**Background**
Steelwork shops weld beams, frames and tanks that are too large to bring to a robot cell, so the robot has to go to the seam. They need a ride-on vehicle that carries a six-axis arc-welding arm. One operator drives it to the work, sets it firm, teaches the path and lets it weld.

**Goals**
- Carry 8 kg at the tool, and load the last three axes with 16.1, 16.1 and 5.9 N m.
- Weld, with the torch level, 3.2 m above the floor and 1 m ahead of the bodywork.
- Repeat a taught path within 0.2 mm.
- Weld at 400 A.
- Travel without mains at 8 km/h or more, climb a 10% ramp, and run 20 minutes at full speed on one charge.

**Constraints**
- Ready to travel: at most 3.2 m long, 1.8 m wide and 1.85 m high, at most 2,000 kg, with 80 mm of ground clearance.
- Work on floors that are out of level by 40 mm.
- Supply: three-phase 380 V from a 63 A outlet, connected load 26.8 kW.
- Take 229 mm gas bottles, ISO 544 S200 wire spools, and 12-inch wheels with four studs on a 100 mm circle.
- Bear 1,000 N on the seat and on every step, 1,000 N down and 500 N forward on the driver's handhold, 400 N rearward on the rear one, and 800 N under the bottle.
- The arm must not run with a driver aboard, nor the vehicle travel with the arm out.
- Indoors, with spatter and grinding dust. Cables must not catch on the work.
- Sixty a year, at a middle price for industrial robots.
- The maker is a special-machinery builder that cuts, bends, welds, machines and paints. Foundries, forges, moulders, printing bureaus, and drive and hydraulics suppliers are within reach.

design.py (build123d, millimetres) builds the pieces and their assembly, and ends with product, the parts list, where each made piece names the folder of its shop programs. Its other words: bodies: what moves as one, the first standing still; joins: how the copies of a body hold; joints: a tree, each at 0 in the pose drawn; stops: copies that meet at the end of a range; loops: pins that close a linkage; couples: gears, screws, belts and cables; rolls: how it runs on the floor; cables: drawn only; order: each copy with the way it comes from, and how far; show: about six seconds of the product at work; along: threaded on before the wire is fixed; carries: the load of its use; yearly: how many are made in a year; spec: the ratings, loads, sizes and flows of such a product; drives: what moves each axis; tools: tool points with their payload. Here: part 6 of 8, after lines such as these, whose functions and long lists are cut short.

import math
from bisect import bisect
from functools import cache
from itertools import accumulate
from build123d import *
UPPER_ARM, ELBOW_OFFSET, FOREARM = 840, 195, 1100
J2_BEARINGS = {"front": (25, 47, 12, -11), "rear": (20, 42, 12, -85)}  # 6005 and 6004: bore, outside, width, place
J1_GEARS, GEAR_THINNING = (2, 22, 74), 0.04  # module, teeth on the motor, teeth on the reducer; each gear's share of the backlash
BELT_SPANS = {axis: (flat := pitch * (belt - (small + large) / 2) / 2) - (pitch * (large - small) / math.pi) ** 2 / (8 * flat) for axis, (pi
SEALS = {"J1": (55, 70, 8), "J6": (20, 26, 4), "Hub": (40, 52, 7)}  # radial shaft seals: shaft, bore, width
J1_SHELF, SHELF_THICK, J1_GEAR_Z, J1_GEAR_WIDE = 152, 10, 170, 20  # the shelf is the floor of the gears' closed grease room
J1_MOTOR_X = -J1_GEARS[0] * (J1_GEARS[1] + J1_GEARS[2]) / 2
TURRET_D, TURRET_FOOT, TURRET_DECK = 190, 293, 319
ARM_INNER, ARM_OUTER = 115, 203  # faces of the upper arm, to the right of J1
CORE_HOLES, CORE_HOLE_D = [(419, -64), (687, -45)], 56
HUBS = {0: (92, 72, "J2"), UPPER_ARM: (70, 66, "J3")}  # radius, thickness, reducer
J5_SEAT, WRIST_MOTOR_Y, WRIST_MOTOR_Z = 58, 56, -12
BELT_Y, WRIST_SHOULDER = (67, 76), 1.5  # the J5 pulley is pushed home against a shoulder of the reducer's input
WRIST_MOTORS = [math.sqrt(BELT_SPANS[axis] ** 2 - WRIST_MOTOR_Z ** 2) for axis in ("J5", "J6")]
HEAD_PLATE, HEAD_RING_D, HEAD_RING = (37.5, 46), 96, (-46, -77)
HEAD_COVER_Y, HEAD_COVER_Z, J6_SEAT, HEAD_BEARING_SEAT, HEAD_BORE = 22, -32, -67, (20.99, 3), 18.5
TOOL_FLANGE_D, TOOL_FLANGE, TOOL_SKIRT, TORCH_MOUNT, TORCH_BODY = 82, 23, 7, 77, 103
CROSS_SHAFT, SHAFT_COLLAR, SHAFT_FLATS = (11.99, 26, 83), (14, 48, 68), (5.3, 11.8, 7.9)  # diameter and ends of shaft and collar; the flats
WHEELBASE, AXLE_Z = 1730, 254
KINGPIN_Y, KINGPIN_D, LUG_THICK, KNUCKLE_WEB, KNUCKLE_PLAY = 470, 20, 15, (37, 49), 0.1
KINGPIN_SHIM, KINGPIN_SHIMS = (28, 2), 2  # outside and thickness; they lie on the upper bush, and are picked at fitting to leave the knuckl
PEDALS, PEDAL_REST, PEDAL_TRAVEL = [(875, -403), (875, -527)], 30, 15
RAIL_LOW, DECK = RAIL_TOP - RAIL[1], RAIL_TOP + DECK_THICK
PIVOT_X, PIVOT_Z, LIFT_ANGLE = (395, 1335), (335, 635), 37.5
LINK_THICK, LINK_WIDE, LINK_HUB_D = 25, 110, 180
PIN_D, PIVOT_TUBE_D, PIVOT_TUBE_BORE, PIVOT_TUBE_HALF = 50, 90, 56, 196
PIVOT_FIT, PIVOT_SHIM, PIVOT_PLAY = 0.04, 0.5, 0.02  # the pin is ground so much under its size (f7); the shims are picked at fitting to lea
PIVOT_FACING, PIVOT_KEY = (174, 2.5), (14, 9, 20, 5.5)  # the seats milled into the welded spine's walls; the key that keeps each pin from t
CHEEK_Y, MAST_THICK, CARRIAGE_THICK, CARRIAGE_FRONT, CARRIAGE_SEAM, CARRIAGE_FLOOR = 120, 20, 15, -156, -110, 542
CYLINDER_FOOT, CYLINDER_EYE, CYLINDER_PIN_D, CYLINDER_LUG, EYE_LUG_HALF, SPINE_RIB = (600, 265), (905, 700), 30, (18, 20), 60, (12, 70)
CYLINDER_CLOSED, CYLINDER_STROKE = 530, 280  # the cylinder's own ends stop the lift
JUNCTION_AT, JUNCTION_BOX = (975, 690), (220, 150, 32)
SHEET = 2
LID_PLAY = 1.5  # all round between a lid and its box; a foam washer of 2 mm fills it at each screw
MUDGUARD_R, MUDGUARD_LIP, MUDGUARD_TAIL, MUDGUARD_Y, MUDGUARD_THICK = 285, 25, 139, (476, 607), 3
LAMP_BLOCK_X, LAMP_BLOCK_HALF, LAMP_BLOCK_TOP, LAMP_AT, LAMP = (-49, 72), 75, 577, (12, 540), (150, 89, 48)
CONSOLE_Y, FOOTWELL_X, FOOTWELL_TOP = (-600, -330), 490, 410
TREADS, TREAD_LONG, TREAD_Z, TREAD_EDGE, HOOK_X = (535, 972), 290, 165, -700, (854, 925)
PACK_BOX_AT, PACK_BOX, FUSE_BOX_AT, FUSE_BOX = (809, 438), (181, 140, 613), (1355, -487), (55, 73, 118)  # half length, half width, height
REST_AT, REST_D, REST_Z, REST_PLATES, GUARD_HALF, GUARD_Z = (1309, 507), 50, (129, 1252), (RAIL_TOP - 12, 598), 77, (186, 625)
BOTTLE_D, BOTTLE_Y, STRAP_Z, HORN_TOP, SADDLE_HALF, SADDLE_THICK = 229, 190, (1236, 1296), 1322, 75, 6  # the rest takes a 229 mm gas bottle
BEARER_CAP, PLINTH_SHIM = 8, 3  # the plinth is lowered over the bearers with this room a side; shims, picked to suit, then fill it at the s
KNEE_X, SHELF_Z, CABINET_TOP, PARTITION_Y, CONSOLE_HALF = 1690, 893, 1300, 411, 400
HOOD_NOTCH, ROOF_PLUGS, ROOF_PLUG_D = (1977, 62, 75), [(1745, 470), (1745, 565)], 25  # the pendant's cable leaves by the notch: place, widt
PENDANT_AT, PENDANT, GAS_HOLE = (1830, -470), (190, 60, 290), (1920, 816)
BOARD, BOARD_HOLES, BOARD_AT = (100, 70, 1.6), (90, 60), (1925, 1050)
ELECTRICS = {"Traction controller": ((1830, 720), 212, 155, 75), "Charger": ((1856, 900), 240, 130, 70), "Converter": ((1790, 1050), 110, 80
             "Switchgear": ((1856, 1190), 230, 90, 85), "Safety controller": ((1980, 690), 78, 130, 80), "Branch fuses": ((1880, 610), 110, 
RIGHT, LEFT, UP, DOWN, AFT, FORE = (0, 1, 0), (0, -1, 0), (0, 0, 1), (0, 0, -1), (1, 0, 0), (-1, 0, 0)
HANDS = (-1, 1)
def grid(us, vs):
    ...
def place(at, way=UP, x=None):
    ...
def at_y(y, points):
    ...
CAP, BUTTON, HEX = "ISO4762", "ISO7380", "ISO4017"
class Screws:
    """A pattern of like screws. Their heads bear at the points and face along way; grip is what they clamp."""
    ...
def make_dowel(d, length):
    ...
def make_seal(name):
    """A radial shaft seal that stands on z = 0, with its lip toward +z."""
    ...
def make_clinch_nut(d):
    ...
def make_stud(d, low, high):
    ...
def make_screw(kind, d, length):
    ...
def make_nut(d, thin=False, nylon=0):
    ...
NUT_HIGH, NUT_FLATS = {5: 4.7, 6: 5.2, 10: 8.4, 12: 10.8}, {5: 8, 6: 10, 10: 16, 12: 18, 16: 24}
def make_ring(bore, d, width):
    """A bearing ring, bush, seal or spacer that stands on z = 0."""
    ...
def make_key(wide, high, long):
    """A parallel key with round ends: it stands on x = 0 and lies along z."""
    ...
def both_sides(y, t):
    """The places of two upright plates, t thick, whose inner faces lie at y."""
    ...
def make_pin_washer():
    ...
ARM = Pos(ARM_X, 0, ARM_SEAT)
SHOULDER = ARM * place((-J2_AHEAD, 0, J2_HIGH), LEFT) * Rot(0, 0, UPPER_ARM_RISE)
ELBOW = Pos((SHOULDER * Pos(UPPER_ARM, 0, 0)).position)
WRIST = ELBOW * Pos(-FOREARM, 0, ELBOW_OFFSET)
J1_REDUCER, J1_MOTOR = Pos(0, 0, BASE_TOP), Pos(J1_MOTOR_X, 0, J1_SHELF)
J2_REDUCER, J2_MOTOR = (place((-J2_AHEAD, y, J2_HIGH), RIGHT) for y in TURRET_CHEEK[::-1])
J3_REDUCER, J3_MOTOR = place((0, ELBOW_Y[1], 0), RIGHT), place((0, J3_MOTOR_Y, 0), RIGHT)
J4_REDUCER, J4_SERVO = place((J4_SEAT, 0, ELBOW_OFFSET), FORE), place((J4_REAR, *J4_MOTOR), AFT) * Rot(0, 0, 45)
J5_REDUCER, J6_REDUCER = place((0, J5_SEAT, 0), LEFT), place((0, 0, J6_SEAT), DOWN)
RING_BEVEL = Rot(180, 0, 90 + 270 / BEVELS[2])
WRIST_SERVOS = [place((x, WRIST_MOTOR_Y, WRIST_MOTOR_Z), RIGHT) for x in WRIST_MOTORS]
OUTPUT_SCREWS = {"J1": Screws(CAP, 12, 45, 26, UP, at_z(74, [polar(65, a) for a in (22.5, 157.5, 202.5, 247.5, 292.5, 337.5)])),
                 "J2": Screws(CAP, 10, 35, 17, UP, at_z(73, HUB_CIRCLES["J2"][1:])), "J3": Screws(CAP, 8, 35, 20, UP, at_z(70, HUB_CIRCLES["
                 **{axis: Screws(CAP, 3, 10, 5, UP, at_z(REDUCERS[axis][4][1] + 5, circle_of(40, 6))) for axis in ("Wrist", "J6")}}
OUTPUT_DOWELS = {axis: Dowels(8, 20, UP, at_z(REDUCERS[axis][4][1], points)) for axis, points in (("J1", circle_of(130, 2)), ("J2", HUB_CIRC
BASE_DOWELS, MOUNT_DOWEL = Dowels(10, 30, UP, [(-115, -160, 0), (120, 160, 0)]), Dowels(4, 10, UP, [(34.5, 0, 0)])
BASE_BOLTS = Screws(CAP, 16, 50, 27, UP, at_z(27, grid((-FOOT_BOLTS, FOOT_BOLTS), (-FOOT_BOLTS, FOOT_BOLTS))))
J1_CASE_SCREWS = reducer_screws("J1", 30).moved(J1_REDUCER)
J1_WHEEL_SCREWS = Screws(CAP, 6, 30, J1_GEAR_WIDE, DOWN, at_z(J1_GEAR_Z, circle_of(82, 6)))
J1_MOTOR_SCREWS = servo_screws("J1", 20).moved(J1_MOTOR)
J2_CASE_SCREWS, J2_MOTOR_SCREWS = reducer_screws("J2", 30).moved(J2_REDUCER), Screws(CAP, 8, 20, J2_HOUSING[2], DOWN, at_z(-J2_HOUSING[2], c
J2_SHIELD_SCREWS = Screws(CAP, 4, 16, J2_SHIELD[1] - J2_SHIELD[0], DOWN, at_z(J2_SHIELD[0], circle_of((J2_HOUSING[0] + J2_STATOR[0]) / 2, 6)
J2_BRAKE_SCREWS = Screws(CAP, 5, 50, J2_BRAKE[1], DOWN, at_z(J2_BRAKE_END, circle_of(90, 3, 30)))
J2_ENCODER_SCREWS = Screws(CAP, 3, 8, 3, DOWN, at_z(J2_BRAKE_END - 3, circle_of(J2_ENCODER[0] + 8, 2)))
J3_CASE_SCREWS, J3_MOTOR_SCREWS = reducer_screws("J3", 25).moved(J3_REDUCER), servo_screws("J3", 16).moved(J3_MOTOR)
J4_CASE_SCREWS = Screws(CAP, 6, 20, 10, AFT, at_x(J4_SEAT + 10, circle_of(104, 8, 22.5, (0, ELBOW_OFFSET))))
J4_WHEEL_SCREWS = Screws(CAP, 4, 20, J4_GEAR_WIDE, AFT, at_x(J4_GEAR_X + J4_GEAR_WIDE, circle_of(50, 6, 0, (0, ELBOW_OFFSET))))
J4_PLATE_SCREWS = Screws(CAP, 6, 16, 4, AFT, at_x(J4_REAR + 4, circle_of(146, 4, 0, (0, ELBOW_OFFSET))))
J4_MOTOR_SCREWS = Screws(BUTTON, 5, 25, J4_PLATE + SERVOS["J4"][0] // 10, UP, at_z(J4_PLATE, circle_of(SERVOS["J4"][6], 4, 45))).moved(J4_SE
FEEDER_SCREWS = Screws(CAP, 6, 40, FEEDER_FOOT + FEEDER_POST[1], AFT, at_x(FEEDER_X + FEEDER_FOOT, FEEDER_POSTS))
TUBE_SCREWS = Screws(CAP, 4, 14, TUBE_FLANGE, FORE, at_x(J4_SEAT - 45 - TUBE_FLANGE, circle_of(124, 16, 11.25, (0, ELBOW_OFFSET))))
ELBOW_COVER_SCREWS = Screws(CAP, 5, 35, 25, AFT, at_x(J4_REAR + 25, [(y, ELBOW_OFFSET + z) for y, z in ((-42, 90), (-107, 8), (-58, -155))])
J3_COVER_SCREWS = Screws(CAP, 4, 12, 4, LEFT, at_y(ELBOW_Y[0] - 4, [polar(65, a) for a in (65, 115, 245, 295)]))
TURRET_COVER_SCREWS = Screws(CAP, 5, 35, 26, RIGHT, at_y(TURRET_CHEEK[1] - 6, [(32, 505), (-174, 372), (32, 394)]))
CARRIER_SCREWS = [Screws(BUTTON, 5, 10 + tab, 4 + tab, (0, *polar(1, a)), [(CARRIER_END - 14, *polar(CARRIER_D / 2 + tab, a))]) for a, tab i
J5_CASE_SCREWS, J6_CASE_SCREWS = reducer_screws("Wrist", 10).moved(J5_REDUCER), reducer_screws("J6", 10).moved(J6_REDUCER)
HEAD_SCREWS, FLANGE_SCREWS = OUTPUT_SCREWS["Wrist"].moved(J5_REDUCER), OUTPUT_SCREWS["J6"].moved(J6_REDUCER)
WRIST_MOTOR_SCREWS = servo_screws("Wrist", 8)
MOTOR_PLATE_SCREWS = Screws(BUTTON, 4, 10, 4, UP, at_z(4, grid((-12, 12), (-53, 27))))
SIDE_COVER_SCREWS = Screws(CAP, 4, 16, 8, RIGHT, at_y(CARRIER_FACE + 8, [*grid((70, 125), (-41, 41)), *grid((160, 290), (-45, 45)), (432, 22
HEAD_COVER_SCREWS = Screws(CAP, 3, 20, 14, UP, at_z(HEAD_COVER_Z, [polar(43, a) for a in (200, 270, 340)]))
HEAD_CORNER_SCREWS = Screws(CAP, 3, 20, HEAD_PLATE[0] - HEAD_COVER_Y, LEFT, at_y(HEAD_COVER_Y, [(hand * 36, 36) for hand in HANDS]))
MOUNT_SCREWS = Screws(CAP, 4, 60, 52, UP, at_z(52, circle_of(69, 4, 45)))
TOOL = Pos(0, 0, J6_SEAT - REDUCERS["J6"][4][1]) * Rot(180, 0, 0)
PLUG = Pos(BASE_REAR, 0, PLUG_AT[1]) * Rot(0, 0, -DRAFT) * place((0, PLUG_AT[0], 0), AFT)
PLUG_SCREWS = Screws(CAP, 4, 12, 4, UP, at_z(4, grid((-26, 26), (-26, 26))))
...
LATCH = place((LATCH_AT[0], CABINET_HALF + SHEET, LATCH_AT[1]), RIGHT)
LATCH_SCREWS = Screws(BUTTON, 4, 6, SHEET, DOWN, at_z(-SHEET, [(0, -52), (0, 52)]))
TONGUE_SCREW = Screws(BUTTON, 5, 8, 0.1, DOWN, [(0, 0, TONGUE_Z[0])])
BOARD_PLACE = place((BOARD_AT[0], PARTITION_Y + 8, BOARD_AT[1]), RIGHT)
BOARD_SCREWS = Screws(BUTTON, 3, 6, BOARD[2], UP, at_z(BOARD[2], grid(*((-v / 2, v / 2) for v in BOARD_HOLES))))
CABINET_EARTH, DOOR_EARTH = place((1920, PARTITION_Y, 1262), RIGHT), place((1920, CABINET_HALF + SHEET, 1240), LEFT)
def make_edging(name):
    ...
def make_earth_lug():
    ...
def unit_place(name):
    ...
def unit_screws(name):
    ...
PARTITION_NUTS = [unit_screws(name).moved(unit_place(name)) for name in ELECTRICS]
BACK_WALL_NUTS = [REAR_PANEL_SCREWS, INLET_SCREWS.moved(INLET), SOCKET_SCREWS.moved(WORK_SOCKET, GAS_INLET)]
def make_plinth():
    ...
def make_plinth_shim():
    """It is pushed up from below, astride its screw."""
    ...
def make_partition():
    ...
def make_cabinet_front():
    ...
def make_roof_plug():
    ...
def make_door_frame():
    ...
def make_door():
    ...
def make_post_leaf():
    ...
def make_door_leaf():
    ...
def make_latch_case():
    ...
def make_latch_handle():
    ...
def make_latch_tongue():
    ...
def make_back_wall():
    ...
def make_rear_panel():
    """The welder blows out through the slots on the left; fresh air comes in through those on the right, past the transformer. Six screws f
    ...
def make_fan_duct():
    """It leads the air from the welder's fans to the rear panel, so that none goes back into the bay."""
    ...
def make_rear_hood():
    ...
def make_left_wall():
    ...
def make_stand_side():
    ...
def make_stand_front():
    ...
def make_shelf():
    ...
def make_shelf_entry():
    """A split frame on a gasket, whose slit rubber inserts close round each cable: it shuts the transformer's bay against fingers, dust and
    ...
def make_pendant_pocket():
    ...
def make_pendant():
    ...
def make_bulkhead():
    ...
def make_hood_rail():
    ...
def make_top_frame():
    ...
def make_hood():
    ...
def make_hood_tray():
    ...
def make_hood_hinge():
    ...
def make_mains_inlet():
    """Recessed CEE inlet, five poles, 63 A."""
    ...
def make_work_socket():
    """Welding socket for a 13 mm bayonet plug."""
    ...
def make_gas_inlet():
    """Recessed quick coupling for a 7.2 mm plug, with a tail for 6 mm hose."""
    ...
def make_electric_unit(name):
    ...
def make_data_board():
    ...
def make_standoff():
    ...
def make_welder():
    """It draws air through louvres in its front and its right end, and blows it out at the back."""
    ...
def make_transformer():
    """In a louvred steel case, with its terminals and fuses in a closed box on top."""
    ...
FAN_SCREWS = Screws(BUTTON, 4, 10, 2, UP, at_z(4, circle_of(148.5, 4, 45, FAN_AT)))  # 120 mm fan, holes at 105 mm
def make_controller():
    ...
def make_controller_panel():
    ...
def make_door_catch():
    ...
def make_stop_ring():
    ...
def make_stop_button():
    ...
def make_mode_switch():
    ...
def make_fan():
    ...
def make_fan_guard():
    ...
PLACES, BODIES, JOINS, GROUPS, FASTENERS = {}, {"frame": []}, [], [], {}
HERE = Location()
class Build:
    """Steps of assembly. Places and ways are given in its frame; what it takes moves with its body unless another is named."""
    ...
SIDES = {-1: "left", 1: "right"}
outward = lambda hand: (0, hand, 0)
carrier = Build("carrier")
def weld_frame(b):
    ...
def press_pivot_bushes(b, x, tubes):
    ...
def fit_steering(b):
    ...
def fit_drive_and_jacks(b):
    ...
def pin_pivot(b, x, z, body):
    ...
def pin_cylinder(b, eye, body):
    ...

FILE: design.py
def fit_lift(b, mast_tubes):
    press_pivot_bushes(b, PIVOT_X[1], mast_tubes)
    b.unit(CYLINDER, UP, 300, ("Cylinder barrel", "cylinder"), ("Cylinder rod", "cylinder rod", Pos(0, 0, CYLINDER_SPAN - CYLINDER_CLOSED)))
    pin_cylinder(b, CYLINDER_FOOT, "frame")
    carriage = Build("carriage", "carriage")
    floor = carriage.put("Carriage floor")
    sides = [carriage.put("Carriage side", at, outward(hand), weld=floor) for at, hand in zip(both_sides(CHEEK_Y, CARRIAGE_THICK), HANDS)]
    face = carriage.put("Carriage front", HERE, FORE, weld=[floor, *sides])
    tubes = [carriage.put("Pivot tube", place((PIVOT_X[0], 0, z), RIGHT), RIGHT, 500, weld=sides) for z in PIVOT_Z]
    carriage.dowel(BASE_DOWELS.moved(ARM), carriage.put("Pedestal plate", weld=[face, *sides]))
    press_pivot_bushes(carriage, PIVOT_X[0], tubes)
    carriage.put("Service box", HERE, UP, 300)
    carriage.screw(SERVICE_SCREWS)
    b.put("Nose lid")
    b.screw(NOSE_LID_SCREWS)
    for at in both_sides(PIVOT_Y - LINK_THICK, LINK_THICK):
        b.put("Lower link", at, UP, 700, "lower links")
    pin_pivot(b, PIVOT_X[1], PIVOT_Z[0], "lower links")
    b.fit(carriage, UP, 700)
    pin_pivot(b, PIVOT_X[0], PIVOT_Z[0], "lower links")
    spine = Build("spine", "spine")
    channel = spine.put("Spine")
    ribs = [spine.put("Spine rib", Pos(CYLINDER_EYE[0] + x, 0, 0), DOWN, weld=channel) for x in (-EYE_LUG_HALF - SPINE_RIB[0], EYE_LUG_HALF)]
    for at in both_sides(*CYLINDER_LUG):
        spine.put("Cylinder eye lug", at, DOWN, weld=[channel, *ribs])
    b.fit(spine, UP, 400)
    for x in PIVOT_X[::-1]:
        pin_pivot(b, x, PIVOT_Z[1], "spine")
    pin_cylinder(b, CYLINDER_EYE, "spine")
    for hand in HANDS:
        b.put(f"{SIDES[hand].capitalize()} junction box", spine_side(*JUNCTION_AT, hand), outward(hand), 60, "spine")
        b.screw(JUNCTION_SCREWS.moved(spine_side(*JUNCTION_AT, hand)), body="spine")
    for (body, at), way in zip(LOOM_CLAMPS.items(), (DOWN, UP)):
        b.put("Loom clamp", at, way, 50, body)
        b.screw(LOOM_CLAMP_SCREW.moved(at), body=body)
    b.put("Spine cover", body="spine")
    b.screw(COVER_SCREWS, body="spine")


def fit_wheels(b):
    nose_x = (LAMP_BLOCK_X[0] - 6, LAMP_BLOCK_X[1])
    b.put("Nose cover", HERE, FORE)
    b.screw(NOSE_SCREWS.moved(*RAILS))
    for (k, hand), x in grid(enumerate(HANDS), (0, WHEELBASE)):
        out, hub, name = outward(hand), wheel_place(x, hand), f"{SIDES[hand]} {'rear' if x else 'front'}"
        guard = Build(f"{name} mudguard")
        strip = guard.put("Mudguard" if x else "Front mudguard", Pos(x, hand * sum(MUDGUARD_Y) / 2, AXLE_Z))
        lip = Pos(x, 0, AXLE_Z) * both_sides(MUDGUARD_Y[1], MUDGUARD_THICK)[k]
        if x:
            bolts = Screws(BUTTON, 6, 12, 5, out, at_y(hand * (MUDGUARD_Y[1] + MUDGUARD_THICK + 5), HANGER_BOLTS))
            guard.sheet("Rear lip", lip, out, 60, bolts, t=MUDGUARD_THICK, weld=strip)
            b.fit(guard, [(0, 0, -60), (0, 250 * hand, 0)])
            b.screw(bolts)
        else:
            lamp = Pos(LAMP_AT[0], hand * LAMP_AT[1], LAMP_BLOCK_TOP)
            bolts = lambda d, points: [Screws(BUTTON, d, 16, 6, way, [(face, hand * y, z) for y, z in points]) for face, way in ((nose_x[0], FORE), (nose_x[1] + 6, AFT))]
            guard.put("Front lip", lip, out, 60, weld=strip)
            guard.sheet("Lamp block", Pos(0, hand * LAMP_AT[1], 0), UP, 80, *bolts(6, LAMP_BLOCK_BOLTS), LAMP_SCREWS.moved(lamp), t=4, weld=strip)
            for stay_x in nose_x:
                b.put("Mudguard stay", swung(hand, stay_x, 6), out)
            b.screw(*bolts(8, GUSSET_BOLTS))
            b.fit(guard, out)
            b.screw(*bolts(6, LAMP_BLOCK_BOLTS))
            JOINS.append([*b.unit(lamp, UP, 60, "Lamp body", "Lamp lens"), "glue"])
            b.screw(LAMP_SCREWS.moved(lamp))
        body = "rear wheels" if x else f"{name} wheel"
        b.unit(hub, out, 200, ("Rim", body), ("Tyre", body))
        b.step([b.copy("Wheel nut", hub * Pos(*p, 4), body) for p in STUDS], out, 60)
        b.put("Wheel cap", hub, out, 60, body, press="Half shafts-1" if x else f"Front hub-{k + 1}")


def fit_drivers_place(b):
    for piece, (at, length) in SKIRTS.items():
        skirt = Build(piece.lower())
        strip = skirt.put(piece, at)
        skirt.put(f"{piece} end", at * Pos(-3 if piece == "Front skirt" else length, 0, 0), FORE if piece == "Front skirt" else AFT, 60, weld=strip)
        b.fit(skirt, DOWN, 100)
        b.screw(skirt_screws(length).moved(at))
    b.put("Right skirt", HERE, RIGHT, 60)
    b.screw(RIGHT_SKIRT_SCREWS)
    for (x, y), name in zip(PEDALS, ("Drive", "Brake")):
        b.unit(Pos(x, y, DECK), UP, 200, f"{name} pedal base", (f"{name} treadle", f"{name.lower()} pedal"))
        b.screw(PEDAL_SCREWS.moved(Pos(x, y, DECK)))
    dash = Build("dash")
    wall = dash.put("Footwell")
    sides = [dash.sheet("Dash side", at, outward(hand), 60, screws, t=3, weld=wall) for at, hand, screws in zip(DASH_SIDES, HANDS, COWL_SCREWS)]
    plate = dash.put("Handle plate", HERE, LEFT, 60, weld=sides[0])
    dash.put("Dash tie", HERE, AFT, 300, weld=[plate, *sides])
    dash.sheet("Dash top", HERE, UP, 300, DASH_PANEL_SCREWS.moved(DASH_PANEL), t=3, weld=sides)
    b.fit(dash, tuple(Plane(COLUMN).z_dir), 700)
    b.screw(DASH_SCREWS, DASH_FOOT_SCREWS.moved(DASH_SIDES[1]))
    b.screw(DASH_FOOT_SCREWS.moved(DASH_SIDES[0]), then=[(260, 0, 0), (0, 0, 900)])
    b.put("Dash panel", DASH_PANEL, tuple(Plane(DASH_PANEL).z_dir), 60)
    b.screw(DASH_PANEL_SCREWS.moved(DASH_PANEL))
    cowl = Build("cowl")
    skin = cowl.put("Cowl")
    cowl.put("Cowl side", Pos(0, CONSOLE_Y[0] - SHEET, 0), LEFT, 60, weld=skin)
    cowl.put("Cowl side", Pos(0, CONSOLE_Y[1], 0), RIGHT, 60, weld=skin)
    handle = Build("handle")
    flange = handle.put("Handle flange")
    tube = handle.put("Grab handle", HERE, LEFT, 60, weld=flange)
    handle.put("Grip", place(HANDLE_POINTS[-1], AFT), AFT, 160, glue=tube)
    b.fit(cowl, UP, 500)
    b.screw(*COWL_SCREWS)
    b.fit(handle, LEFT, 100)
    b.screw(HANDLE_SCREWS, then=[])
    b.put("Steering wheel", COLUMN, tuple(Plane(COLUMN).z_dir), 100, "steering wheel")
    b.screw(STEERING_WHEEL_SCREW.moved(COLUMN), body="steering wheel")
    b.put("Seat", HERE, LEFT, 500)
    b.screw(SEAT_SCREWS, then=[(0, 0, -50), (0, -400, 0)])


def fit_side_steps(b):
    steps = Build("side steps")
    wall = steps.put("Side wall")
    for piece, x in zip(("Front tread", "Tread"), TREADS):
        tread = steps.put(piece, Pos(x, 0, 0), LEFT, 100, weld=wall)
        steps.screw(TREAD_SCREWS.moved(Pos(x, 0, 0)))
        for offset in (14, TREAD_LONG - 26):
            steps.put("Tread gusset", Pos(x + offset, 0, 0), LEFT, 100, weld=[wall, tread])
    steps.put("Hook frame", HERE, LEFT, 100, weld=wall)
    steps.put("Lead hook", Pos(sum(HOOK_X) / 2 - 5, 0, 0), LEFT, 100, weld=wall)
    b.fit(steps, LEFT, 200)
    b.screw(SIDE_WALL_SCREWS, then=[(0, 0, 230), (0, -200, 0)])


def fit_box(b, name, at, box, content, screws, way):
    b.put(content, at, way)
    b.screw(screws.moved(at), then=way)
    walls = Build(name.lower())
    first = walls.sheet(f"{name} wall", at, UP, 0, lid_screws(box).moved(at))
    second = walls.sheet(f"{name} wall", at * TURNED_ROUND, RIGHT, 300, lid_screws(box).moved(at * TURNED_ROUND), weld=first)
    walls.pad(lid_screws(box).moved(at), first)
    walls.pad(lid_screws(box).moved(at * TURNED_ROUND), second)
    walls.edge(f"{name} edging")
    b.fit(walls, way)
    b.screw(box_screws(box).moved(at, at * TURNED_ROUND), then=way)
    b.put(f"{name} lid", at, way)
    b.screw(lid_screws(box).moved(at, at * TURNED_ROUND))


def fit_deck_gear(b):
    fit_box(b, "Fuse box", FUSES, FUSE_BOX, "Main fuse", FUSE_SCREWS, [(0, 0, 130), (0, -400, 0)])
    fit_box(b, "Pack box", PACK, PACK_BOX, "Power pack", PACK_SCREWS, [(0, 0, 700)])
    box = Build("battery box")
    floor = box.put("Battery box floor")
    wall = box.sheet("Battery box", HERE, UP, 300, *BATTERY_BOX_NUTS, weld=floor)
    box.put("Battery box back", HERE, LEFT, weld=[floor, wall])
    box.edge("Battery box edging")
    box.put("Isolator", ISOLATOR, FORE, 60)
    box.screw(ISOLATOR_SCREWS.moved(ISOLATOR))
    b.fit(box, RIGHT)
    b.screw(BATTERY_BOX_SCREWS)
    for at in BATTERY_PADS:
        b.put("Battery pad", at, UP, 330, glue=wall)
    for at in BATTERY_PLACES:
        b.put("Battery", at, UP, 400)
    b.step([b.copy("Battery rod", s.location) for s in BATTERY_RODS.seats], UP, 350)
    b.put("Battery bar", HERE, UP, 120)
    b.step([b.copy("Lock nut M6", Pos(s.origin.X, s.origin.Y, BATTERY_TOP + 3)) for s in BATTERY_RODS.seats], UP, 120)
    b.put("Terminal fuse", BATTERY_PLACES[0], UP, 120)
    b.screw(TERMINAL_BOLT.moved(BATTERY_PLACES[0]))
    for screws in BATTERY_LID_SCREWS:
        b.pad(screws, "Battery box-1")
    lid = Build("battery lid")
    lid.put("Battery lid")
    for at in LID_HANDLES:
        lid.put("Lid handle", at, UP, 40)
        lid.screw(LID_HANDLE_SCREWS.moved(at))
    b.fit(lid, UP, 100)
    b.screw(*BATTERY_LID_SCREWS)
    prop, under_seat = Build("lift prop"), [(0, 0, 130), (0, -400, 0)]
    prop.put("Lift prop", PROP)
    prop.screw(PROP_KEEPER.moved(PROP))
    b.fit(prop, under_seat)
    b.screw(PROP_SCREWS.moved(PROP), then=under_seat)
    rest = Build("bottle rest", frame=REST)
    post = rest.put("Rest post")
    for z in REST_PLATES[::-1]:
        rest.put("Rest plate", Pos(0, 0, z), DOWN, 600, weld=post)
    heel = rest.put("Foot heel", Pos(0, 0, REST_Z[0]), DOWN, 60, weld=post)
    foot = rest.put("Rest foot", Pos(0, 0, REST_Z[0]), DOWN, 60, weld=heel)
    rest.put("Foot toe", Pos(0, 0, REST_Z[0]), UP, 60, weld=foot)
    for turn, way in ((HERE, AFT), (TURNED_ROUND, FORE)):
        rest.put("Foot lug", Pos(0, 0, REST_Z[0]) * turn, way, 80, weld=[post, heel])
    rest.put("Post flange", weld=post)
    top = Build("saddle", frame=REST)
    saddle = top.put("Saddle")
    horns = [top.put("Saddle horn", Pos(x, 0, 0), UP, 60, weld=saddle) for x in (-HORN_X - 6, HORN_X)]
    top.put("Horn knob", Pos(-HORN_X - 3, BOTTLE_Y, HORN_TOP), UP, 30, weld=horns[0])
    top.put("Bottle strap", HERE, RIGHT)
    top.screw(*RING_SCREWS)
    rest.fit(top, UP, 60)
    rest.screw(SADDLE_BOLTS)
    rest.step([rest.copy("Nut M10", seat.offset(-SADDLE_BOLTS.grip - NUT_HIGH[10]).location) for seat in SADDLE_BOLTS.seats], DOWN, 30)
    b.fit(rest, RIGHT)
    b.screw(REST_BOLTS.moved(REST))
    b.put("Rest guard", REST, RIGHT, 150)
    b.screw(GUARD_SCREWS.moved(REST))
    step = Build("rear step")
    plate = step.put("Rear step")
    step.put("Hoop", weld=plate)
    b.fit(step, AFT, 500)
    b.screw(STEP_SCREWS.moved(*STEP_ARMS))

def fit_cabinet(main):
    b = Build("cabinet")
    plinth = b.put("Plinth")
    partition = b.sheet("Partition", HERE, UP, 300, *PARTITION_NUTS, earth=CABINET_EARTH, weld=plinth)
    strip = b.put("Cabinet front", HERE, RIGHT, weld=partition)
    frame = b.sheet("Door frame", HERE, RIGHT, 300, POST_LEAF_SCREWS.moved(*DOOR_HINGES), weld=[plinth, strip])
    face = b.put("Stand front", HERE, FORE, weld=plinth)
    sides = [b.put("Stand side", at, weld=[plinth, face]) for at in both_sides(CONSOLE_HALF - SHEET, SHEET)]
    left = b.sheet("Left wall", HERE, LEFT, 300, HOOD_SCREW, weld=plinth)
    shelf = b.sheet("Shelf", HERE, AFT, 600, CONTROLLER_SCREWS, SHELF_ENTRY_SCREWS, t=4, weld=[face, *sides, left, partition])
    pocket = b.put("Pendant pocket", Pos(*PENDANT_AT, SHELF), UP, 60, weld=shelf)
    bulkhead = b.put("Bulkhead", HERE, UP, 400, weld=[plinth, shelf])
    back = b.sheet("Back wall", HERE, AFT, 300, *BACK_WALL_NUTS, weld=[plinth, frame, strip, left, shelf])
    rail = b.sheet("Hood rail", HERE, UP, 300, HOOD_RAIL_SCREWS.moved(*HOOD_HINGE_PLACES), weld=[bulkhead, back])
    b.put("Top frame", weld=[bulkhead, back, rail])
    b.put("Rear hood", HERE, AFT, weld=back)
    b.edge("Plinth edging", "Bay edging", "Partition edging", "Signal edging", "Gas edging")
    for p in ROOF_PLUGS:
        b.put("Roof plug", Pos(*p, CABINET_TOP), UP, 9)
    b.put("Shelf cable entry", HERE, UP, 60)
    b.screw(SHELF_ENTRY_SCREWS)
    b.earth(CABINET_EARTH, 2)
    for piece, screws in (("Transformer", TRANSFORMER_SCREWS), ("Welder", WELDER_SCREWS)):
        b.put(piece, HERE, AFT, 500)
        b.screw(screws)
    panel = Build("rear panel")
    panel.put("Fan duct", HERE, FORE, 60, weld=panel.put("Rear panel"))
    b.fit(panel, AFT, 60)
    behind_frame = [(0, 90, 0), (-60, 0, 60), (0, 200, 0)]
    for name in ELECTRICS:
        way = behind_frame if name in ("Safety controller", "Branch fuses") else None
        b.put(name, unit_place(name), way or RIGHT)
        b.screw(unit_screws(name).moved(unit_place(name)), then=way)
    for piece, at in (("Mains inlet", INLET), ("Work socket", WORK_SOCKET), ("Gas inlet", GAS_INLET)):
        b.put(piece, at, AFT, 100)
    b.screw(*BACK_WALL_NUTS)
    for seat in BOARD_SCREWS.moved(BOARD_PLACE).seats:
        b.put("Standoff", seat.offset(-BOARD[2] - 8).location, RIGHT, 30, press=partition)
    b.put("Data board", BOARD_PLACE, RIGHT)
    b.screw(BOARD_SCREWS.moved(BOARD_PLACE))
    b.unit(CONTROLLER_FACE, UP, 500, "Controller", "Controller panel")
    b.screw(CONTROLLER_SCREWS)
    b.unit(CONTROLLER_FACE, FORE, 60, "Stop button", "Stop ring")
    for piece in ("Mode switch", "Door catch"):
        b.put(piece, CONTROLLER_FACE, FORE, 60)
    b.unit(CONTROLLER_FACE, FORE, 60, "Fan", "Fan guard")
    b.screw(FAN_SCREWS.moved(CONTROLLER_FACE))
    hood = Build("hood")
    skin = hood.sheet("Hood", HERE, UP, 0, FLAP_SCREWS.moved(*HOOD_HINGE_PLACES))
    hood.put("Hood tray", HERE, LEFT, 60, weld=skin)
    b.fit(hood, LEFT, 200)
    b.screw(HOOD_SCREW)
    for at in HOOD_HINGE_PLACES:
        b.put("Hood hinge", at, UP, 40)
        b.screw(FLAP_SCREWS.moved(at), HOOD_RAIL_SCREWS.moved(at))
    door = Build("door", "door")
    door.sheet("Door", HERE, UP, 0, DOOR_LEAF_SCREWS.moved(*DOOR_HINGES), earth=DOOR_EARTH)
    door.earth(DOOR_EARTH, 1)
    door.unit(LATCH, RIGHT, 40, "Latch case", ("Latch handle", "latch"))
    door.screw(LATCH_SCREWS.moved(LATCH))
    door.put("Latch tongue", LATCH, LEFT, 30, "latch")
    door.screw(TONGUE_SCREW.moved(LATCH), body="latch")
    for at in DOOR_HINGES:
        door.unit(at, RIGHT, 40, "Door leaf", ("Post leaf", "frame"))
        door.screw(DOOR_LEAF_SCREWS.moved(at))
    b.fit(door, [(0, 0.3, 0), (15.5, 0, 0), (0, 100, 0)])
    b.screw(POST_LEAF_SCREWS.moved(*DOOR_HINGES))
    main.put("Earth lug", FRAME_EARTH_BOLT.seats[0].offset(-1).location, UP, 25)
    main.screw(FRAME_EARTH_BOLT)
    main.fit(b, UP, 900)
    main.step([main.copy("Plinth shim", Pos(s.offset(PLINTH_SHIM / 2 - p.grip).origin)) for p in PLINTH_SCREWS for s in p.seats], DOWN, 35)
    main.screw(*PLINTH_SCREWS)
    main.put("Pendant", Pos(*PENDANT_AT, SHELF + SHEET), [(0, 0, 46), (400, 0, 0)], rests=pocket)


def servo(b, axis, at, way, rotor, travel=80):
    """A servo motor with its brake and encoder; gives the name of its rotor."""
    return b.unit(at, way, travel, f"{axis} stator", (f"{axis} rotor", rotor), f"{axis} brake", f"{axis} encoder", *["Wrist plug"] * (axis == "Wrist"))[1]


def reducer(b, axis, at, way, output, driven, travel=100):
    return b.unit(at, way, travel, f"{axis} reducer case", (f"{axis} reducer output", output), (f"{axis} reducer input", driven))


def build_j2_motor(b):
    """Its places are given about the motor's flange."""
    housing = b.put("J2 housing")
    b.put("J2 stator", HERE, DOWN, 90, glue=housing)
    runner = Build("J2 runner", "J2 rotor", b.frame)
    shaft = runner.put("J2 shaft")
    runner.put("J2 rotor", HERE, UP, 120, glue=shaft)
    for (end, (*_, z)), way in zip(J2_BEARINGS.items(), (UP, DOWN)):
        inner, _ = runner.unit(Pos(0, 0, z), way, 70, f"J2 {end} bearing inner", (f"J2 {end} bearing outer", b.body))
        JOINS.append([inner, shaft, "press"])
    b.fit(runner, DOWN, 130)
    b.put("J2 shield", HERE, DOWN, 70)
    b.screw(J2_SHIELD_SCREWS)
    for at in J2_KEY_PLACES:
        b.put("J2 key", at, AFT, 15, "J2 rotor")
    b.unit(HERE, DOWN, 60, "J2 brake", ("J2 brake disc", "J2 rotor"))
    b.screw(J2_BRAKE_SCREWS)
    b.put("J2 encoder", HERE, DOWN, 20)
    b.screw(J2_ENCODER_SCREWS)


def build_wrist(b):
    """Both wrist motors lie in the carrier. One belt drives J5; the other drives J6 through J5's hollow and a bevel pair."""
    casting = b.put("Wrist carrier")
    _, _, j5_input = reducer(b, "Wrist", J5_REDUCER, LEFT, "wrist head", "J5 input")
    b.screw(J5_CASE_SCREWS)
    head = Build("wrist head", "wrist head", WRIST)
    block = head.put("Wrist head")
    _, _, j6_input = reducer(head, "J6", J6_REDUCER, DOWN, "torch", "J6 input")
    head.screw(J6_CASE_SCREWS)
    head.put("Bevel shim", Pos(0, 0, J6_INPUT_END), UP, 100, "J6 input")
    head.put("Ring bevel", RING_BEVEL, UP, 150, "J6 input", glue=j6_input)
    head.unit(place((0, HEAD_PLATE[1] - HEAD_BEARING_SEAT[1], 0), RIGHT), RIGHT, 30, "Shaft bearing outer", ("Shaft bearing inner", "cross shaft"))
    b.fit(head, LEFT, 150)
    b.screw(HEAD_SCREWS, body="wrist head")
    b.put("Bevel spacer", place((0, 0, 0), RIGHT), LEFT, 15, "cross shaft")
    bevel = b.put("Shaft bevel", place((0, 0, 0), RIGHT), [(2.5, 0, 5), (0, 0, 120)], body="cross shaft")
    shaft = b.put("Cross shaft", place((0, 0, 0), RIGHT), RIGHT, 80, "cross shaft", glue=bevel)
    b.unit(place((0, SHAFT_COLLAR[2], 0), RIGHT), RIGHT, 30, ("Shaft bearing outer", "J5 input"), ("Shaft bearing inner", "cross shaft"))
    JOINS.extend([["Shaft bearing outer-1", block, "press"], ["Shaft bearing outer-2", j5_input, "glue"]])  # retaining compound, as in the pulleys
    cover = Build("head cover", "wrist head", WRIST)
    cover.put("J6 seal", place((0, 0, J6_SEAL_Z + SEALS["J6"][2]), DOWN), DOWN, 30, press=cover.put("Head cover"))
    b.fit(cover, UP, 150)
    b.screw(HEAD_COVER_SCREWS, HEAD_CORNER_SCREWS, body="wrist head")
    for axis, at, x, y, body, seat in zip(("J5", "J6"), WRIST_SERVOS, WRIST_MOTORS, BELT_Y, ("J5 input", "cross shaft"), (j5_input, shaft)):
        drive = Build(f"{axis} drive", "forearm", WRIST)
        drive.put("Motor plate", at)
        rotor = servo(drive, "Wrist", at, LEFT, f"{axis} rotor")
        drive.screw(WRIST_MOTOR_SCREWS.moved(at))
        b.fit(drive, RIGHT, 150)
        b.screw(MOTOR_PLATE_SCREWS.moved(at))
        b.put(f"{axis} motor pulley", place((x, y, WRIST_MOTOR_Z), RIGHT), RIGHT, 40, f"{axis} rotor", glue=rotor)
        b.put(f"{axis} pulley", place((0, y, 0), RIGHT), RIGHT, 40, body, glue=seat)
        b.put(f"{axis} belt", place((0, y, 0), RIGHT, (x, 0, WRIST_MOTOR_Z)), "wound")
    for piece in ("Wrist cover", "Belt cover"):
        b.put(piece, HERE, RIGHT, 60)
    b.screw(SIDE_COVER_SCREWS)
    flange = Build("tool flange", "torch", WRIST)
    seat = flange.put("Tool flange", TOOL)
    flange.put("J6 guard tube", TOOL * Pos(0, 0, 5), UP, 30, glue=seat)
    flange.dowel(MOUNT_DOWEL.moved(TOOL * Pos(0, 0, TOOL_FLANGE)), seat)
    b.fit(flange, DOWN, 70)
    b.screw(FLANGE_SCREWS, body="torch")
    torch, shank = Build("torch", "torch", WRIST), TOOL * Pos(0, 0, TOOL_FLANGE + TORCH_MOUNT)
    torch.unit(shank, UP, 0, ("Torch mount", None, Pos(0, 0, -TORCH_MOUNT)), "Torch body")
    torch.unit(shank, DOWN, 60, ("Torch neck", None, Pos(0, 0, TORCH_BODY)), "Neck nut")
    ahead = tuple(Plane(TORCH_TIP).z_dir)
    torch.put("Tip holder", TORCH_TIP, ahead, 40)
    torch.put("Contact tip", TORCH_TIP, ahead, 40)
    torch.put("Nozzle", TORCH_TIP, ahead, 100)
    b.fit(torch, DOWN, 120)
    b.screw(MOUNT_SCREWS.moved(TOOL * Pos(0, 0, TOOL_FLANGE)), body="torch")
    return casting


def build_elbow(b):
    b.put("Elbow")
    _, output, _ = reducer(b, "J4", J4_REDUCER, FORE, "forearm", "J4 input", 150)
    b.screw(J4_CASE_SCREWS)
    b.put("J4 guard tube", J4_REDUCER * Pos(0, 0, 48), FORE, 170, "forearm", glue=output)
    drive = Build("J4 drive", "elbow", ELBOW)
    drive.put("J4 plate")
    rotor = servo(drive, "J4", J4_SERVO, FORE, "J4 rotor")
    drive.screw(J4_MOTOR_SCREWS)
    drive.step([drive.copy("Nut M5", s.offset(-J4_MOTOR_SCREWS.grip - NUT_HIGH[5]).location) for s in J4_MOTOR_SCREWS.seats], FORE, 15)
    drive.put("J4 motor pulley", J4_BELT * Pos(BELT_SPANS["J4"], 0, 0) * TURNED_ROUND, AFT, 40, "J4 rotor", glue=rotor)
    b.fit(drive, AFT, 150)
    b.screw(J4_PLATE_SCREWS)
    b.put("J4 pulley", J4_BELT, AFT, 40, "J4 input")
    b.screw(J4_WHEEL_SCREWS, body="J4 input")
    b.put("J4 belt", J4_BELT, "wound")
    b.put("Gear cover", HERE, AFT, 40)
    b.cover("Elbow cover", HERE, FORE, 150, ELBOW_COVER_SCREWS)
    b.screw(ELBOW_COVER_SCREWS)
    servo(b, "J3", J3_MOTOR, LEFT, "J3 rotor", 150)
    b.screw(J3_MOTOR_SCREWS)
    _, output, _ = reducer(b, "J3", J3_REDUCER, RIGHT, "upper arm", "J3 rotor")
    b.screw(J3_CASE_SCREWS)
    b.dowel(OUTPUT_DOWELS["J3"].moved(J3_REDUCER), output, "upper arm")
    b.put("J3 drum", HERE, RIGHT, 100)
    b.screw(*J3_DRUM_SCREWS)
    b.put("J3 cover", HERE, LEFT, 120)
    b.screw(J3_COVER_SCREWS)
    b.step([b.copy("Feeder spacer", s.offset(-FEEDER_SCREWS.grip).location) for s in FEEDER_SCREWS.seats], AFT, 40)
    b.put("Wire feeder", HERE, AFT, 150)
    b.screw(FEEDER_SCREWS)
    tube = Build("forearm tube", "forearm", ELBOW)
    flange = tube.put("Tube flange", TUBE_FRAME)
    barrel = tube.put("Forearm tube", TUBE_FRAME, FORE, 60, weld=flange)
    b.fit(tube, FORE, 60)
    b.screw(TUBE_SCREWS, body="forearm")
    wrist = Build("wrist", "forearm", WRIST)
    JOINS.append([build_wrist(wrist), barrel, "glue"])  # retaining compound, which heat lets go
    b.fit(wrist, FORE, 80)
    b.screw(*(s.moved(ELBOW.inverse() * WRIST) for s in CARRIER_SCREWS), body="forearm")


def fit_arm(main):
    b = Build("arm", "carriage", ARM)
    base = b.put("Base")
    b.put("J1 seal", Pos(0, 0, J1_SHELF + 1), DOWN, 200, press=base)
    waist = Build("J1 gearing", "carriage", ARM)
    case, output, _ = reducer(waist, "J1", J1_REDUCER, UP, "turret", "J1 input")
    waist.put("J1 wheel", J1_WHEEL * Rot(0, 0, 180 / J1_GEARS[2]), DOWN, 40, "J1 input")
    waist.screw(J1_WHEEL_SCREWS, body="J1 input")
    b.fit(waist, UP, 150)
    b.screw(J1_CASE_SCREWS)
    drive = Build("J1 drive", "carriage", ARM)
    rotor = servo(drive, "J1", J1_MOTOR, DOWN, "J1 rotor")
    drive.put("J1 pinion", Pos(J1_MOTOR_X, 0, J1_GEAR_Z), UP, 40, "J1 rotor", glue=rotor)
    b.fit(drive, DOWN, 250)
    b.screw(J1_MOTOR_SCREWS)
    b.put("Collar", J1_REDUCER, UP, 80, glue=case)  # bedded in sealant
    b.put("Arm plug", PLUG, tuple(Plane(PLUG).z_dir), 40)
    b.put("Cell box", HERE, LEFT, 40)
    b.put("Grease nipple", GREASE_NIPPLE.seats[0].location, tuple(GREASE_NIPPLE.seats[0].z_dir), 20)
    b.screw(PLUG_SCREWS.moved(PLUG), CELL_BOX_SCREWS, GREASE_VENT)
    b.body = "turret"
    b.put("J1 guard tube", Pos(0, 0, TURRET_DECK), UP, 190, glue=output)
    b.dowel(OUTPUT_DOWELS["J1"].moved(J1_REDUCER), output)
    b.put("Turret", HERE, UP, 60)
    b.screw(OUTPUT_SCREWS["J1"].moved(J1_REDUCER))
    motor = Build("J2 motor", "turret", ARM * J2_MOTOR)
    build_j2_motor(motor)
    b.fit(motor, LEFT, 80)
    b.screw(J2_MOTOR_SCREWS)
    _, output, _ = reducer(b, "J2", J2_REDUCER, RIGHT, "upper arm", "J2 rotor")
    b.screw(J2_CASE_SCREWS)
    b.dowel(OUTPUT_DOWELS["J2"].moved(J2_REDUCER), output, "upper arm")
    b.cover("Turret cover", HERE, LEFT, 200, TURRET_COVER_SCREWS)
    b.screw(TURRET_COVER_SCREWS)
    b.body, b.frame = "upper arm", SHOULDER
    casting = b.put("Upper arm", HERE, DOWN, 60)
    b.screw(hub_screws(0))
    for p in CORE_HOLES:
        b.put("Core plug", Pos(*p, -ARM_INNER - 7), UP, 30, glue=casting)
    elbow = Build("elbow", "elbow", ELBOW)
    build_elbow(elbow)
    b.fit(elbow, UP, 60)
    b.screw(hub_screws(UPPER_ARM))
    for piece, (x, (_, thick, _)) in zip(("Shoulder cap", "Elbow cap"), HUBS.items()):
        b.put(piece, Pos(x, 0, -1 - ARM_INNER - thick), DOWN, 30)
    b.put("Harness guide", HERE, DOWN, 60)
    b.screw(CAP_SCREWS[0], GUIDE_SCREWS)
    for at in CLIPS:
        b.put("Harness clip", at, DOWN, 40)
        b.screw_on_washers(CLIP_SCREWS.moved(at))
    main.fit(b, UP, 200)
    main.body, spool = "carriage", ARM * SPOOL
    main.screw(BASE_BOLTS.moved(ARM), then=[(0, 0, 10)])
    main.cover("Spool case", spool, RIGHT, 100, SPOOL_LID_SCREW.moved(spool))
    main.screw_on_washers(SPOOL_CASE_SCREWS.moved(ARM))
    for piece, travel in (("Spool", 90), ("Spool brake", 20), ("Spool lid", 40)):
        main.put(piece, spool, RIGHT, travel)
    main.screw(SPOOL_LID_SCREW.moved(spool))
    main.put("Band front", BAND_FRONT, FORE, 60)
    main.screw(BAND_SCREW.moved(BAND_FRONT))
    for at, hand in zip(BAND_SIDES, HANDS):
        main.put("Band side", at, outward(hand), 60)
        main.screw(BAND_SCREW.moved(at), *(s.moved(at) for s in BAND_CORNER_SCREWS))


mast_tubes = weld_frame(carrier)
fit_steering(carrier)
fit_lift(carrier, mast_tubes)
fit_drive_and_jacks(carrier)
fit_cabinet(carrier)
fit_deck_gear(carrier)
fit_side_steps(carrier)
fit_drivers_place(carrier)
fit_wheels(carrier)
fit_arm(carrier)

if __name__ == "__main__":
    assembly = Compound(children=[
        *[at * make_rail() for at in PLACES["Rail"]],  # Rail
        *[at * make_cross_member() for at in PLACES["Cross member"]],  # Cross member
        *[at * make_front_beam() for at in PLACES["Front beam"]],  # Front beam
        *[at * make_rear_beam() for at in PLACES["Rear beam"]],  # Rear beam
        *[at * make_shelf_bearer() for at in PLACES["Shelf bearer"]],  # Shelf bearer
        *[at * make_deck() for at in PLACES["Deck"]],  # Deck
        *[at * make_skirt_lug() for at in PLACES["Skirt lug"]],  # Skirt lug
        *[at * make_jack_rib() for at in PLACES["Jack rib"]],  # Jack rib
        *[at * make_kingpin_lug() for at in PLACES["Kingpin lug"]],  # Kingpin lug
        *[at * make_nose_side() for at in PLACES["Nose side"]],  # Nose side
        *[at * make_nose_gusset() for at in PLACES["Nose gusset"]],  # Nose gusset
        *[at * make_jack_pad() for at in PLACES["Jack pad"]],  # Jack pad
        *[at * make_step_arm() for at in PLACES["Step arm"]],  # Step arm
        *[at * make_axle_pad() for at in PLACES["Axle pad"]],  # Axle pad
        *[at * make_rear_support() for at in PLACES["Rear support"]],  # Rear support
        *[at * make_cabinet_post() for at in PLACES["Cabinet post"]],  # Cabinet post
        *[at * make_cylinder_foot_lug() for at in PLACES["Cylinder foot lug"]],  # Cylinder foot lug
        *[at * make_mast_cheek() for at in PLACES["Mast cheek"]],  # Mast cheek
        *[at * make_mast_web() for at in PLACES["Mast web"]],  # Mast web
        *[at * make_pivot_tube() for at in PLACES["Pivot tube"]],  # Pivot tube
        *[at * make_cabinet_bearer() for at in PLACES["Cabinet bearer"]],  # Cabinet bearer
        *[at * make_bearer_cap() for at in PLACES["Bearer cap"]],  # Bearer cap
        *[at * make_left_hanger() for at in PLACES["Left hanger"]],  # Left hanger
        *[at * make_right_hanger() for at in PLACES["Right hanger"]],  # Right hanger
        *[at * make_seat_post() for at in PLACES["Seat post"]],  # Seat post
        *[at * make_seat_beam() for at in PLACES["Seat beam"]],  # Seat beam
        *[at * make_tube_cap() for at in PLACES["Tube cap"]],  # Tube cap
        *[at * make_seat_pan() for at in PLACES["Seat pan"]],  # Seat pan
        *[at * make_kingpin_bush() for at in PLACES["Kingpin bush"]],  # Kingpin bush
        *[at * make_knuckle_web() for at in PLACES["Knuckle web"]],  # Knuckle web
        *[at * make_stub_axle() for at in PLACES["Stub axle"]],  # Stub axle
        *[at * make_track_arm() for at in PLACES["Track arm"]],  # Track arm
        *[at * make_drag_arm() for at in PLACES["Drag arm"]],  # Drag arm
        *[at * make_ring(KINGPIN_D + 0.1, *KINGPIN_SHIM) for at in PLACES["Kingpin shim"]],  # Kingpin shim
        *[at * make_kingpin() for at in PLACES["Kingpin"]],  # Kingpin
        *[at * make_pin_washer() for at in PLACES["Pin washer"]],  # Pin washer
        *[at * make_screw(HEX, 12, 25) for at in PLACES["Bolt M12x25"]],  # Bolt M12x25
        *[at * make_front_hub() for at in PLACES["Front hub"]],  # Front hub
        *[at * make_bearing_cup() for at in PLACES["Bearing cup"]],  # Bearing cup
        *[at * make_bearing_cone() for at in PLACES["Bearing cone"]],  # Bearing cone
        *[at * make_seal("Hub") for at in PLACES["Hub seal"]],  # Hub seal
        *[at * make_ring(17, 30, 3) for at in PLACES["Hub washer"]],  # Hub washer
        *[at * make_castle_nut() for at in PLACES["Hub nut"]],  # Hub nut
        *[at * make_split_pin() for at in PLACES["Split pin"]],  # Split pin

        *[at * make_knuckle_foot() for at in PLACES["Knuckle foot"]],  # Knuckle foot
        *[at * make_steering_box() for at in PLACES["Steering box"]],  # Steering box
        *[at * make_steering_shaft() for at in PLACES["Steering shaft"]],  # Steering shaft
        *[at * make_pitman_arm() for at in PLACES["Pitman arm"]],  # Pitman arm
        *[at * make_screw(HEX, 10, 25) for at in PLACES["Bolt M10x25"]],  # Bolt M10x25
        *[at * make_tie_rod() for at in PLACES["Tie rod"]],  # Tie rod
        *[at * make_rod_end() for at in PLACES["Rod end"]],  # Rod end
        *[at * make_rod_end_ball() for at in PLACES["Rod end ball"]],  # Rod end ball
        *[at * make_nut(12, thin=True) for at in PLACES["Lock nut"]],  # Lock nut
        *[at * make_screw(HEX, 12, 30) for at in PLACES["Bolt M12x30"]],  # Bolt M12x30
        *[at * make_drag_link() for at in PLACES["Drag link"]],  # Drag link
        *[at * make_pivot_bush() for at in PLACES["Pivot bush"]],  # Pivot bush
        *[at * make_cylinder_barrel() for at in PLACES["Cylinder barrel"]],  # Cylinder barrel
        *[at * make_cylinder_rod() for at in PLACES["Cylinder rod"]],  # Cylinder rod
        *[at * make_cylinder_pin() for at in PLACES["Cylinder pin"]],  # Cylinder pin
        *[at * make_carriage_floor() for at in PLACES["Carriage floor"]],  # Carriage floor
        *[at * make_carriage_side() for at in PLACES["Carriage side"]],  # Carriage side
        *[at * make_carriage_front() for at in PLACES["Carriage front"]],  # Carriage front
        *[at * make_pedestal_plate() for at in PLACES["Pedestal plate"]],  # Pedestal plate
        *[at * make_dowel(10, 30) for at in PLACES["Dowel 10x30"]],  # Dowel 10x30
        *[at * make_service_box() for at in PLACES["Service box"]],  # Service box
        *[at * make_screw(BUTTON, 6, 16) for at in PLACES["Button screw M6x16"]],  # Button screw M6x16
        *[at * make_nose_lid() for at in PLACES["Nose lid"]],  # Nose lid
        *[at * make_screw(BUTTON, 5, 16) for at in PLACES["Button screw M5x16"]],  # Button screw M5x16
        *[at * make_lower_link() for at in PLACES["Lower link"]],  # Lower link
        *[at * make_pivot_pin() for at in PLACES["Pivot pin"]],  # Pivot pin
        *[at * make_ring(PIN_D + 0.1, 62, PIVOT_SHIM) for at in PLACES["Pivot shim"]],  # Pivot shim
        *[at * make_key(*PIVOT_KEY[:3]) for at in PLACES["Pivot key"]],  # Pivot key
        *[at * make_pivot_flange() for at in PLACES["Pivot flange"]],  # Pivot flange
        *[at * make_pivot_cap() for at in PLACES["Pivot cap"]],  # Pivot cap
        *[at * make_spine() for at in PLACES["Spine"]],  # Spine
        *[at * make_spine_rib() for at in PLACES["Spine rib"]],  # Spine rib
        *[at * make_cylinder_eye_lug() for at in PLACES["Cylinder eye lug"]],  # Cylinder eye lug
        *[at * make_junction_box() for at in PLACES["Left junction box"]],  # Left junction box
        *[at * make_screw(CAP, 6, 40) for at in PLACES["Cap screw M6x40"]],  # Cap screw M6x40
        *[at * make_junction_box() for at in PLACES["Right junction box"]],  # Right junction box
        *[at * make_loom_clamp() for at in PLACES["Loom clamp"]],  # Loom clamp
        *[at * make_screw(CAP, 5, 35) for at in PLACES["Cap screw M5x35"]],  # Cap screw M5x35
        *[at * make_spine_cover() for at in PLACES["Spine cover"]],  # Spine cover
        *[at * make_screw(BUTTON, 6, 12) for at in PLACES["Button screw M6x12"]],  # Button screw M6x12
        *[at * make_axle_case() for at in PLACES["Axle case"]],  # Axle case
        *[at * make_half_shafts() for at in PLACES["Half shafts"]],  # Half shafts
        *[at * make_axle_input() for at in PLACES["Axle input"]],  # Axle input
        *[at * make_traction_stator() for at in PLACES["Traction stator"]],  # Traction stator
        *[at * make_traction_rotor() for at in PLACES["Traction rotor"]],  # Traction rotor
        *[at * make_screw(CAP, 10, 30) for at in PLACES["Cap screw M10x30"]],  # Cap screw M10x30
        *[at * make_front_jack_barrel() for at in PLACES["Front jack barrel"]],  # Front jack barrel
        *[at * make_jack_rod("Front") for at in PLACES["Front jack rod"]],  # Front jack rod
        *[at * make_jack_foot() for at in PLACES["Jack foot"]],  # Jack foot
        *[at * make_screw(CAP, 12, 25) for at in PLACES["Cap screw M12x25"]],  # Cap screw M12x25
        *[at * make_rear_jack_barrel() for at in PLACES["Rear jack barrel"]],  # Rear jack barrel
        *[at * make_jack_rod("Rear") for at in PLACES["Rear jack rod"]],  # Rear jack rod
        *[at * make_plinth() for at in PLACES["Plinth"]],  # Plinth
        *[at * make_plinth_shim() for at in PLACES["Plinth shim"]],  # Plinth shim
        *[at * make_partition() for at in PLACES["Partition"]],  # Partition
        *[at * make_clinch_nut(5) for at in PLACES["Clinch nut M5"]],  # Clinch nut M5
        *[at * make_stud(6, 0, 12) for at in PLACES["Earth stud"]],  # Earth stud
        *[at * make_cabinet_front() for at in PLACES["Cabinet front"]],  # Cabinet front
        *[at * make_door_frame() for at in PLACES["Door frame"]],  # Door frame
        *[at * make_clinch_nut(4) for at in PLACES["Clinch nut M4"]],  # Clinch nut M4
        *[at * make_stand_front() for at in PLACES["Stand front"]],  # Stand front
        *[at * make_stand_side() for at in PLACES["Stand side"]],  # Stand side
        *[at * make_left_wall() for at in PLACES["Left wall"]],  # Left wall
        *[at * make_shelf() for at in PLACES["Shelf"]],  # Shelf
        *[at * make_shelf_entry() for at in PLACES["Shelf cable entry"]],  # Shelf cable entry
        *[at * make_roof_plug() for at in PLACES["Roof plug"]],  # Roof plug
        *[at * make_clinch_nut(6) for at in PLACES["Clinch nut M6"]],  # Clinch nut M6
        *[at * make_pendant_pocket() for at in PLACES["Pendant pocket"]],  # Pendant pocket
        *[at * make_bulkhead() for at in PLACES["Bulkhead"]],  # Bulkhead
        *[at * make_back_wall() for at in PLACES["Back wall"]],  # Back wall
        *[at * make_hood_rail() for at in PLACES["Hood rail"]],  # Hood rail
        *[at * make_top_frame() for at in PLACES["Top frame"]],  # Top frame
        *[at * make_rear_hood() for at in PLACES["Rear hood"]],  # Rear hood
        *[at * make_edging("Plinth edging") for at in PLACES["Plinth edging"]],  # Plinth edging
        *[at * make_edging("Bay edging") for at in PLACES["Bay edging"]],  # Bay edging
        *[at * make_edging("Partition edging") for at in PLACES["Partition edging"]],  # Partition edging
        *[at * make_edging("Signal edging") for at in PLACES["Signal edging"]],  # Signal edging
        *[at * make_edging("Gas edging") for at in PLACES["Gas edging"]],  # Gas edging
        *[at * make_earth_lug() for at in PLACES["Earth lug"]],  # Earth lug
        *[at * make_nut(6, nylon=1.8) for at in PLACES["Lock nut M6"]],  # Lock nut M6
        *[at * make_transformer() for at in PLACES["Transformer"]],  # Transformer
        *[at * make_screw(HEX, 8, 16) for at in PLACES["Bolt M8x16"]],  # Bolt M8x16
        *[at * make_welder() for at in PLACES["Welder"]],  # Welder
        *[at * make_rear_panel() for at in PLACES["Rear panel"]],  # Rear panel
        *[at * make_fan_duct() for at in PLACES["Fan duct"]],  # Fan duct
        *[at * make_electric_unit("Traction controller") for at in PLACES["Traction controller"]],  # Traction controller
        *[at * make_screw(BUTTON, 5, 8) for at in PLACES["Button screw M5x8"]],  # Button screw M5x8
        *[at * make_electric_unit("Charger") for at in PLACES["Charger"]],  # Charger
        *[at * make_electric_unit("Converter") for at in PLACES["Converter"]],  # Converter
        *[at * make_electric_unit("Arc sensor") for at in PLACES["Arc sensor"]],  # Arc sensor
        *[at * make_electric_unit("Switchgear") for at in PLACES["Switchgear"]],  # Switchgear
        *[at * make_electric_unit("Safety controller") for at in PLACES["Safety controller"]],  # Safety controller
        *[at * make_electric_unit("Branch fuses") for at in PLACES["Branch fuses"]],  # Branch fuses
        *[at * make_mains_inlet() for at in PLACES["Mains inlet"]],  # Mains inlet
        *[at * make_work_socket() for at in PLACES["Work socket"]],  # Work socket
        *[at * make_gas_inlet() for at in PLACES["Gas inlet"]],  # Gas inlet
        *[at * make_screw(BUTTON, 5, 12) for at in PLACES["Button screw M5x12"]],  # Button screw M5x12
        *[at * make_screw(BUTTON, 5, 10) for at in PLACES["Button screw M5x10"]],  # Button screw M5x10
        *[at * make_standoff() for at in PLACES["Standoff"]],  # Standoff
        *[at * make_data_board() for at in PLACES["Data board"]],  # Data board
        *[at * make_screw(BUTTON, 3, 6) for at in PLACES["Button screw M3x6"]],  # Button screw M3x6
        *[at * make_controller() for at in PLACES["Controller"]],  # Controller
        *[at * make_controller_panel() for at in PLACES["Controller panel"]],  # Controller panel
        *[at * make_screw(CAP, 6, 12) for at in PLACES["Cap screw M6x12"]],  # Cap screw M6x12
        *[at * make_stop_button() for at in PLACES["Stop button"]],  # Stop button
        *[at * make_stop_ring() for at in PLACES["Stop ring"]],  # Stop ring
        *[at * make_mode_switch() for at in PLACES["Mode switch"]],  # Mode switch
        *[at * make_door_catch() for at in PLACES["Door catch"]],  # Door catch
        *[at * make_fan() for at in PLACES["Fan"]],  # Fan
        *[at * make_fan_guard() for at in PLACES["Fan guard"]],  # Fan guard
        *[at * make_screw(BUTTON, 4, 10) for at in PLACES["Button screw M4x10"]],  # Button screw M4x10
        *[at * make_hood() for at in PLACES["Hood"]],  # Hood
        *[at * make_hood_tray() for at in PLACES["Hood tray"]],  # Hood tray
        *[at * make_hood_hinge() for at in PLACES["Hood hinge"]],  # Hood hinge
        *[at * make_screw(BUTTON, 4, 8) for at in PLACES["Button screw M4x8"]],  # Button screw M4x8
        *[at * make_door() for at in PLACES["Door"]],  # Door
        *[at * make_latch_case() for at in PLACES["Latch case"]],  # Latch case
        *[at * make_latch_handle() for at in PLACES["Latch handle"]],  # Latch handle
        *[at * make_screw(BUTTON, 4, 6) for at in PLACES["Button screw M4x6"]],  # Button screw M4x6
        *[at * make_latch_tongue() for at in PLACES["Latch tongue"]],  # Latch tongue
        *[at * make_door_leaf() for at in PLACES["Door leaf"]],  # Door leaf
        *[at * make_post_leaf() for at in PLACES["Post leaf"]],  # Post leaf
        *[at * make_screw(BUTTON, 6, 10) for at in PLACES["Button screw M6x10"]],  # Button screw M6x10
        *[at * make_screw(BUTTON, 8, 12) for at in PLACES["Button screw M8x12"]],  # Button screw M8x12
        *[at * make_pendant() for at in PLACES["Pendant"]],  # Pendant
        *[at * make_main_fuse() for at in PLACES["Main fuse"]],  # Main fuse
        *[at * make_fuse_box_wall() for at in PLACES["Fuse box wall"]],  # Fuse box wall
        *[at * make_edging("Fuse box edging") for at in PLACES["Fuse box edging"]],  # Fuse box edging
        *[at * make_fuse_box_lid() for at in PLACES["Fuse box lid"]],  # Fuse box lid
        *[at * make_power_pack() for at in PLACES["Power pack"]],  # Power pack
        *[at * make_pack_box_wall() for at in PLACES["Pack box wall"]],  # Pack box wall
        *[at * make_edging("Pack box edging") for at in PLACES["Pack box edging"]],  # Pack box edging
        *[at * make_pack_box_lid() for at in PLACES["Pack box lid"]],  # Pack box lid
        *[at * make_battery_box_floor() for at in PLACES["Battery box floor"]],  # Battery box floor
        *[at * make_battery_box() for at in PLACES["Battery box"]],  # Battery box
        *[at * make_battery_box_back() for at in PLACES["Battery box back"]],  # Battery box back
        *[at * make_edging("Battery box edging") for at in PLACES["Battery box edging"]],  # Battery box edging
        *[at * make_isolator() for at in PLACES["Isolator"]],  # Isolator
        *[at * make_battery_pad() for at in PLACES["Battery pad"]],  # Battery pad
        *[at * make_battery() for at in PLACES["Battery"]],  # Battery
        *[at * make_stud(6, -BATTERY_RODS.length, 0) for at in PLACES["Battery rod"]],  # Battery rod
        *[at * make_battery_bar() for at in PLACES["Battery bar"]],  # Battery bar
        *[at * make_terminal_fuse() for at in PLACES["Terminal fuse"]],  # Terminal fuse
        *[at * make_screw(HEX, 8, 20) for at in PLACES["Bolt M8x20"]],  # Bolt M8x20
        *[at * make_battery_lid() for at in PLACES["Battery lid"]],  # Battery lid
        *[at * make_ring(5.5, 14, LID_PLAY) for at in PLACES["Lid washer"]],  # Lid washer
        *[at * make_lid_handle() for at in PLACES["Lid handle"]],  # Lid handle
        *[at * make_lift_prop() for at in PLACES["Lift prop"]],  # Lift prop
        *[at * make_rest_post() for at in PLACES["Rest post"]],  # Rest post
        *[at * make_rest_plate() for at in PLACES["Rest plate"]],  # Rest plate
        *[at * make_foot_heel() for at in PLACES["Foot heel"]],  # Foot heel
        *[at * make_rest_foot() for at in PLACES["Rest foot"]],  # Rest foot
        *[at * make_foot_toe() for at in PLACES["Foot toe"]],  # Foot toe
        *[at * make_foot_lug() for at in PLACES["Foot lug"]],  # Foot lug
        *[at * make_post_flange() for at in PLACES["Post flange"]],  # Post flange
        *[at * make_saddle() for at in PLACES["Saddle"]],  # Saddle
        *[at * make_saddle_horn() for at in PLACES["Saddle horn"]],  # Saddle horn
        *[at * make_horn_knob() for at in PLACES["Horn knob"]],  # Horn knob
        *[at * make_bottle_strap() for at in PLACES["Bottle strap"]],  # Bottle strap
        *[at * make_nut(10) for at in PLACES["Nut M10"]],  # Nut M10
        *[at * make_rest_guard() for at in PLACES["Rest guard"]],  # Rest guard
        *[at * make_rear_step() for at in PLACES["Rear step"]],  # Rear step
        *[at * make_hoop() for at in PLACES["Hoop"]],  # Hoop
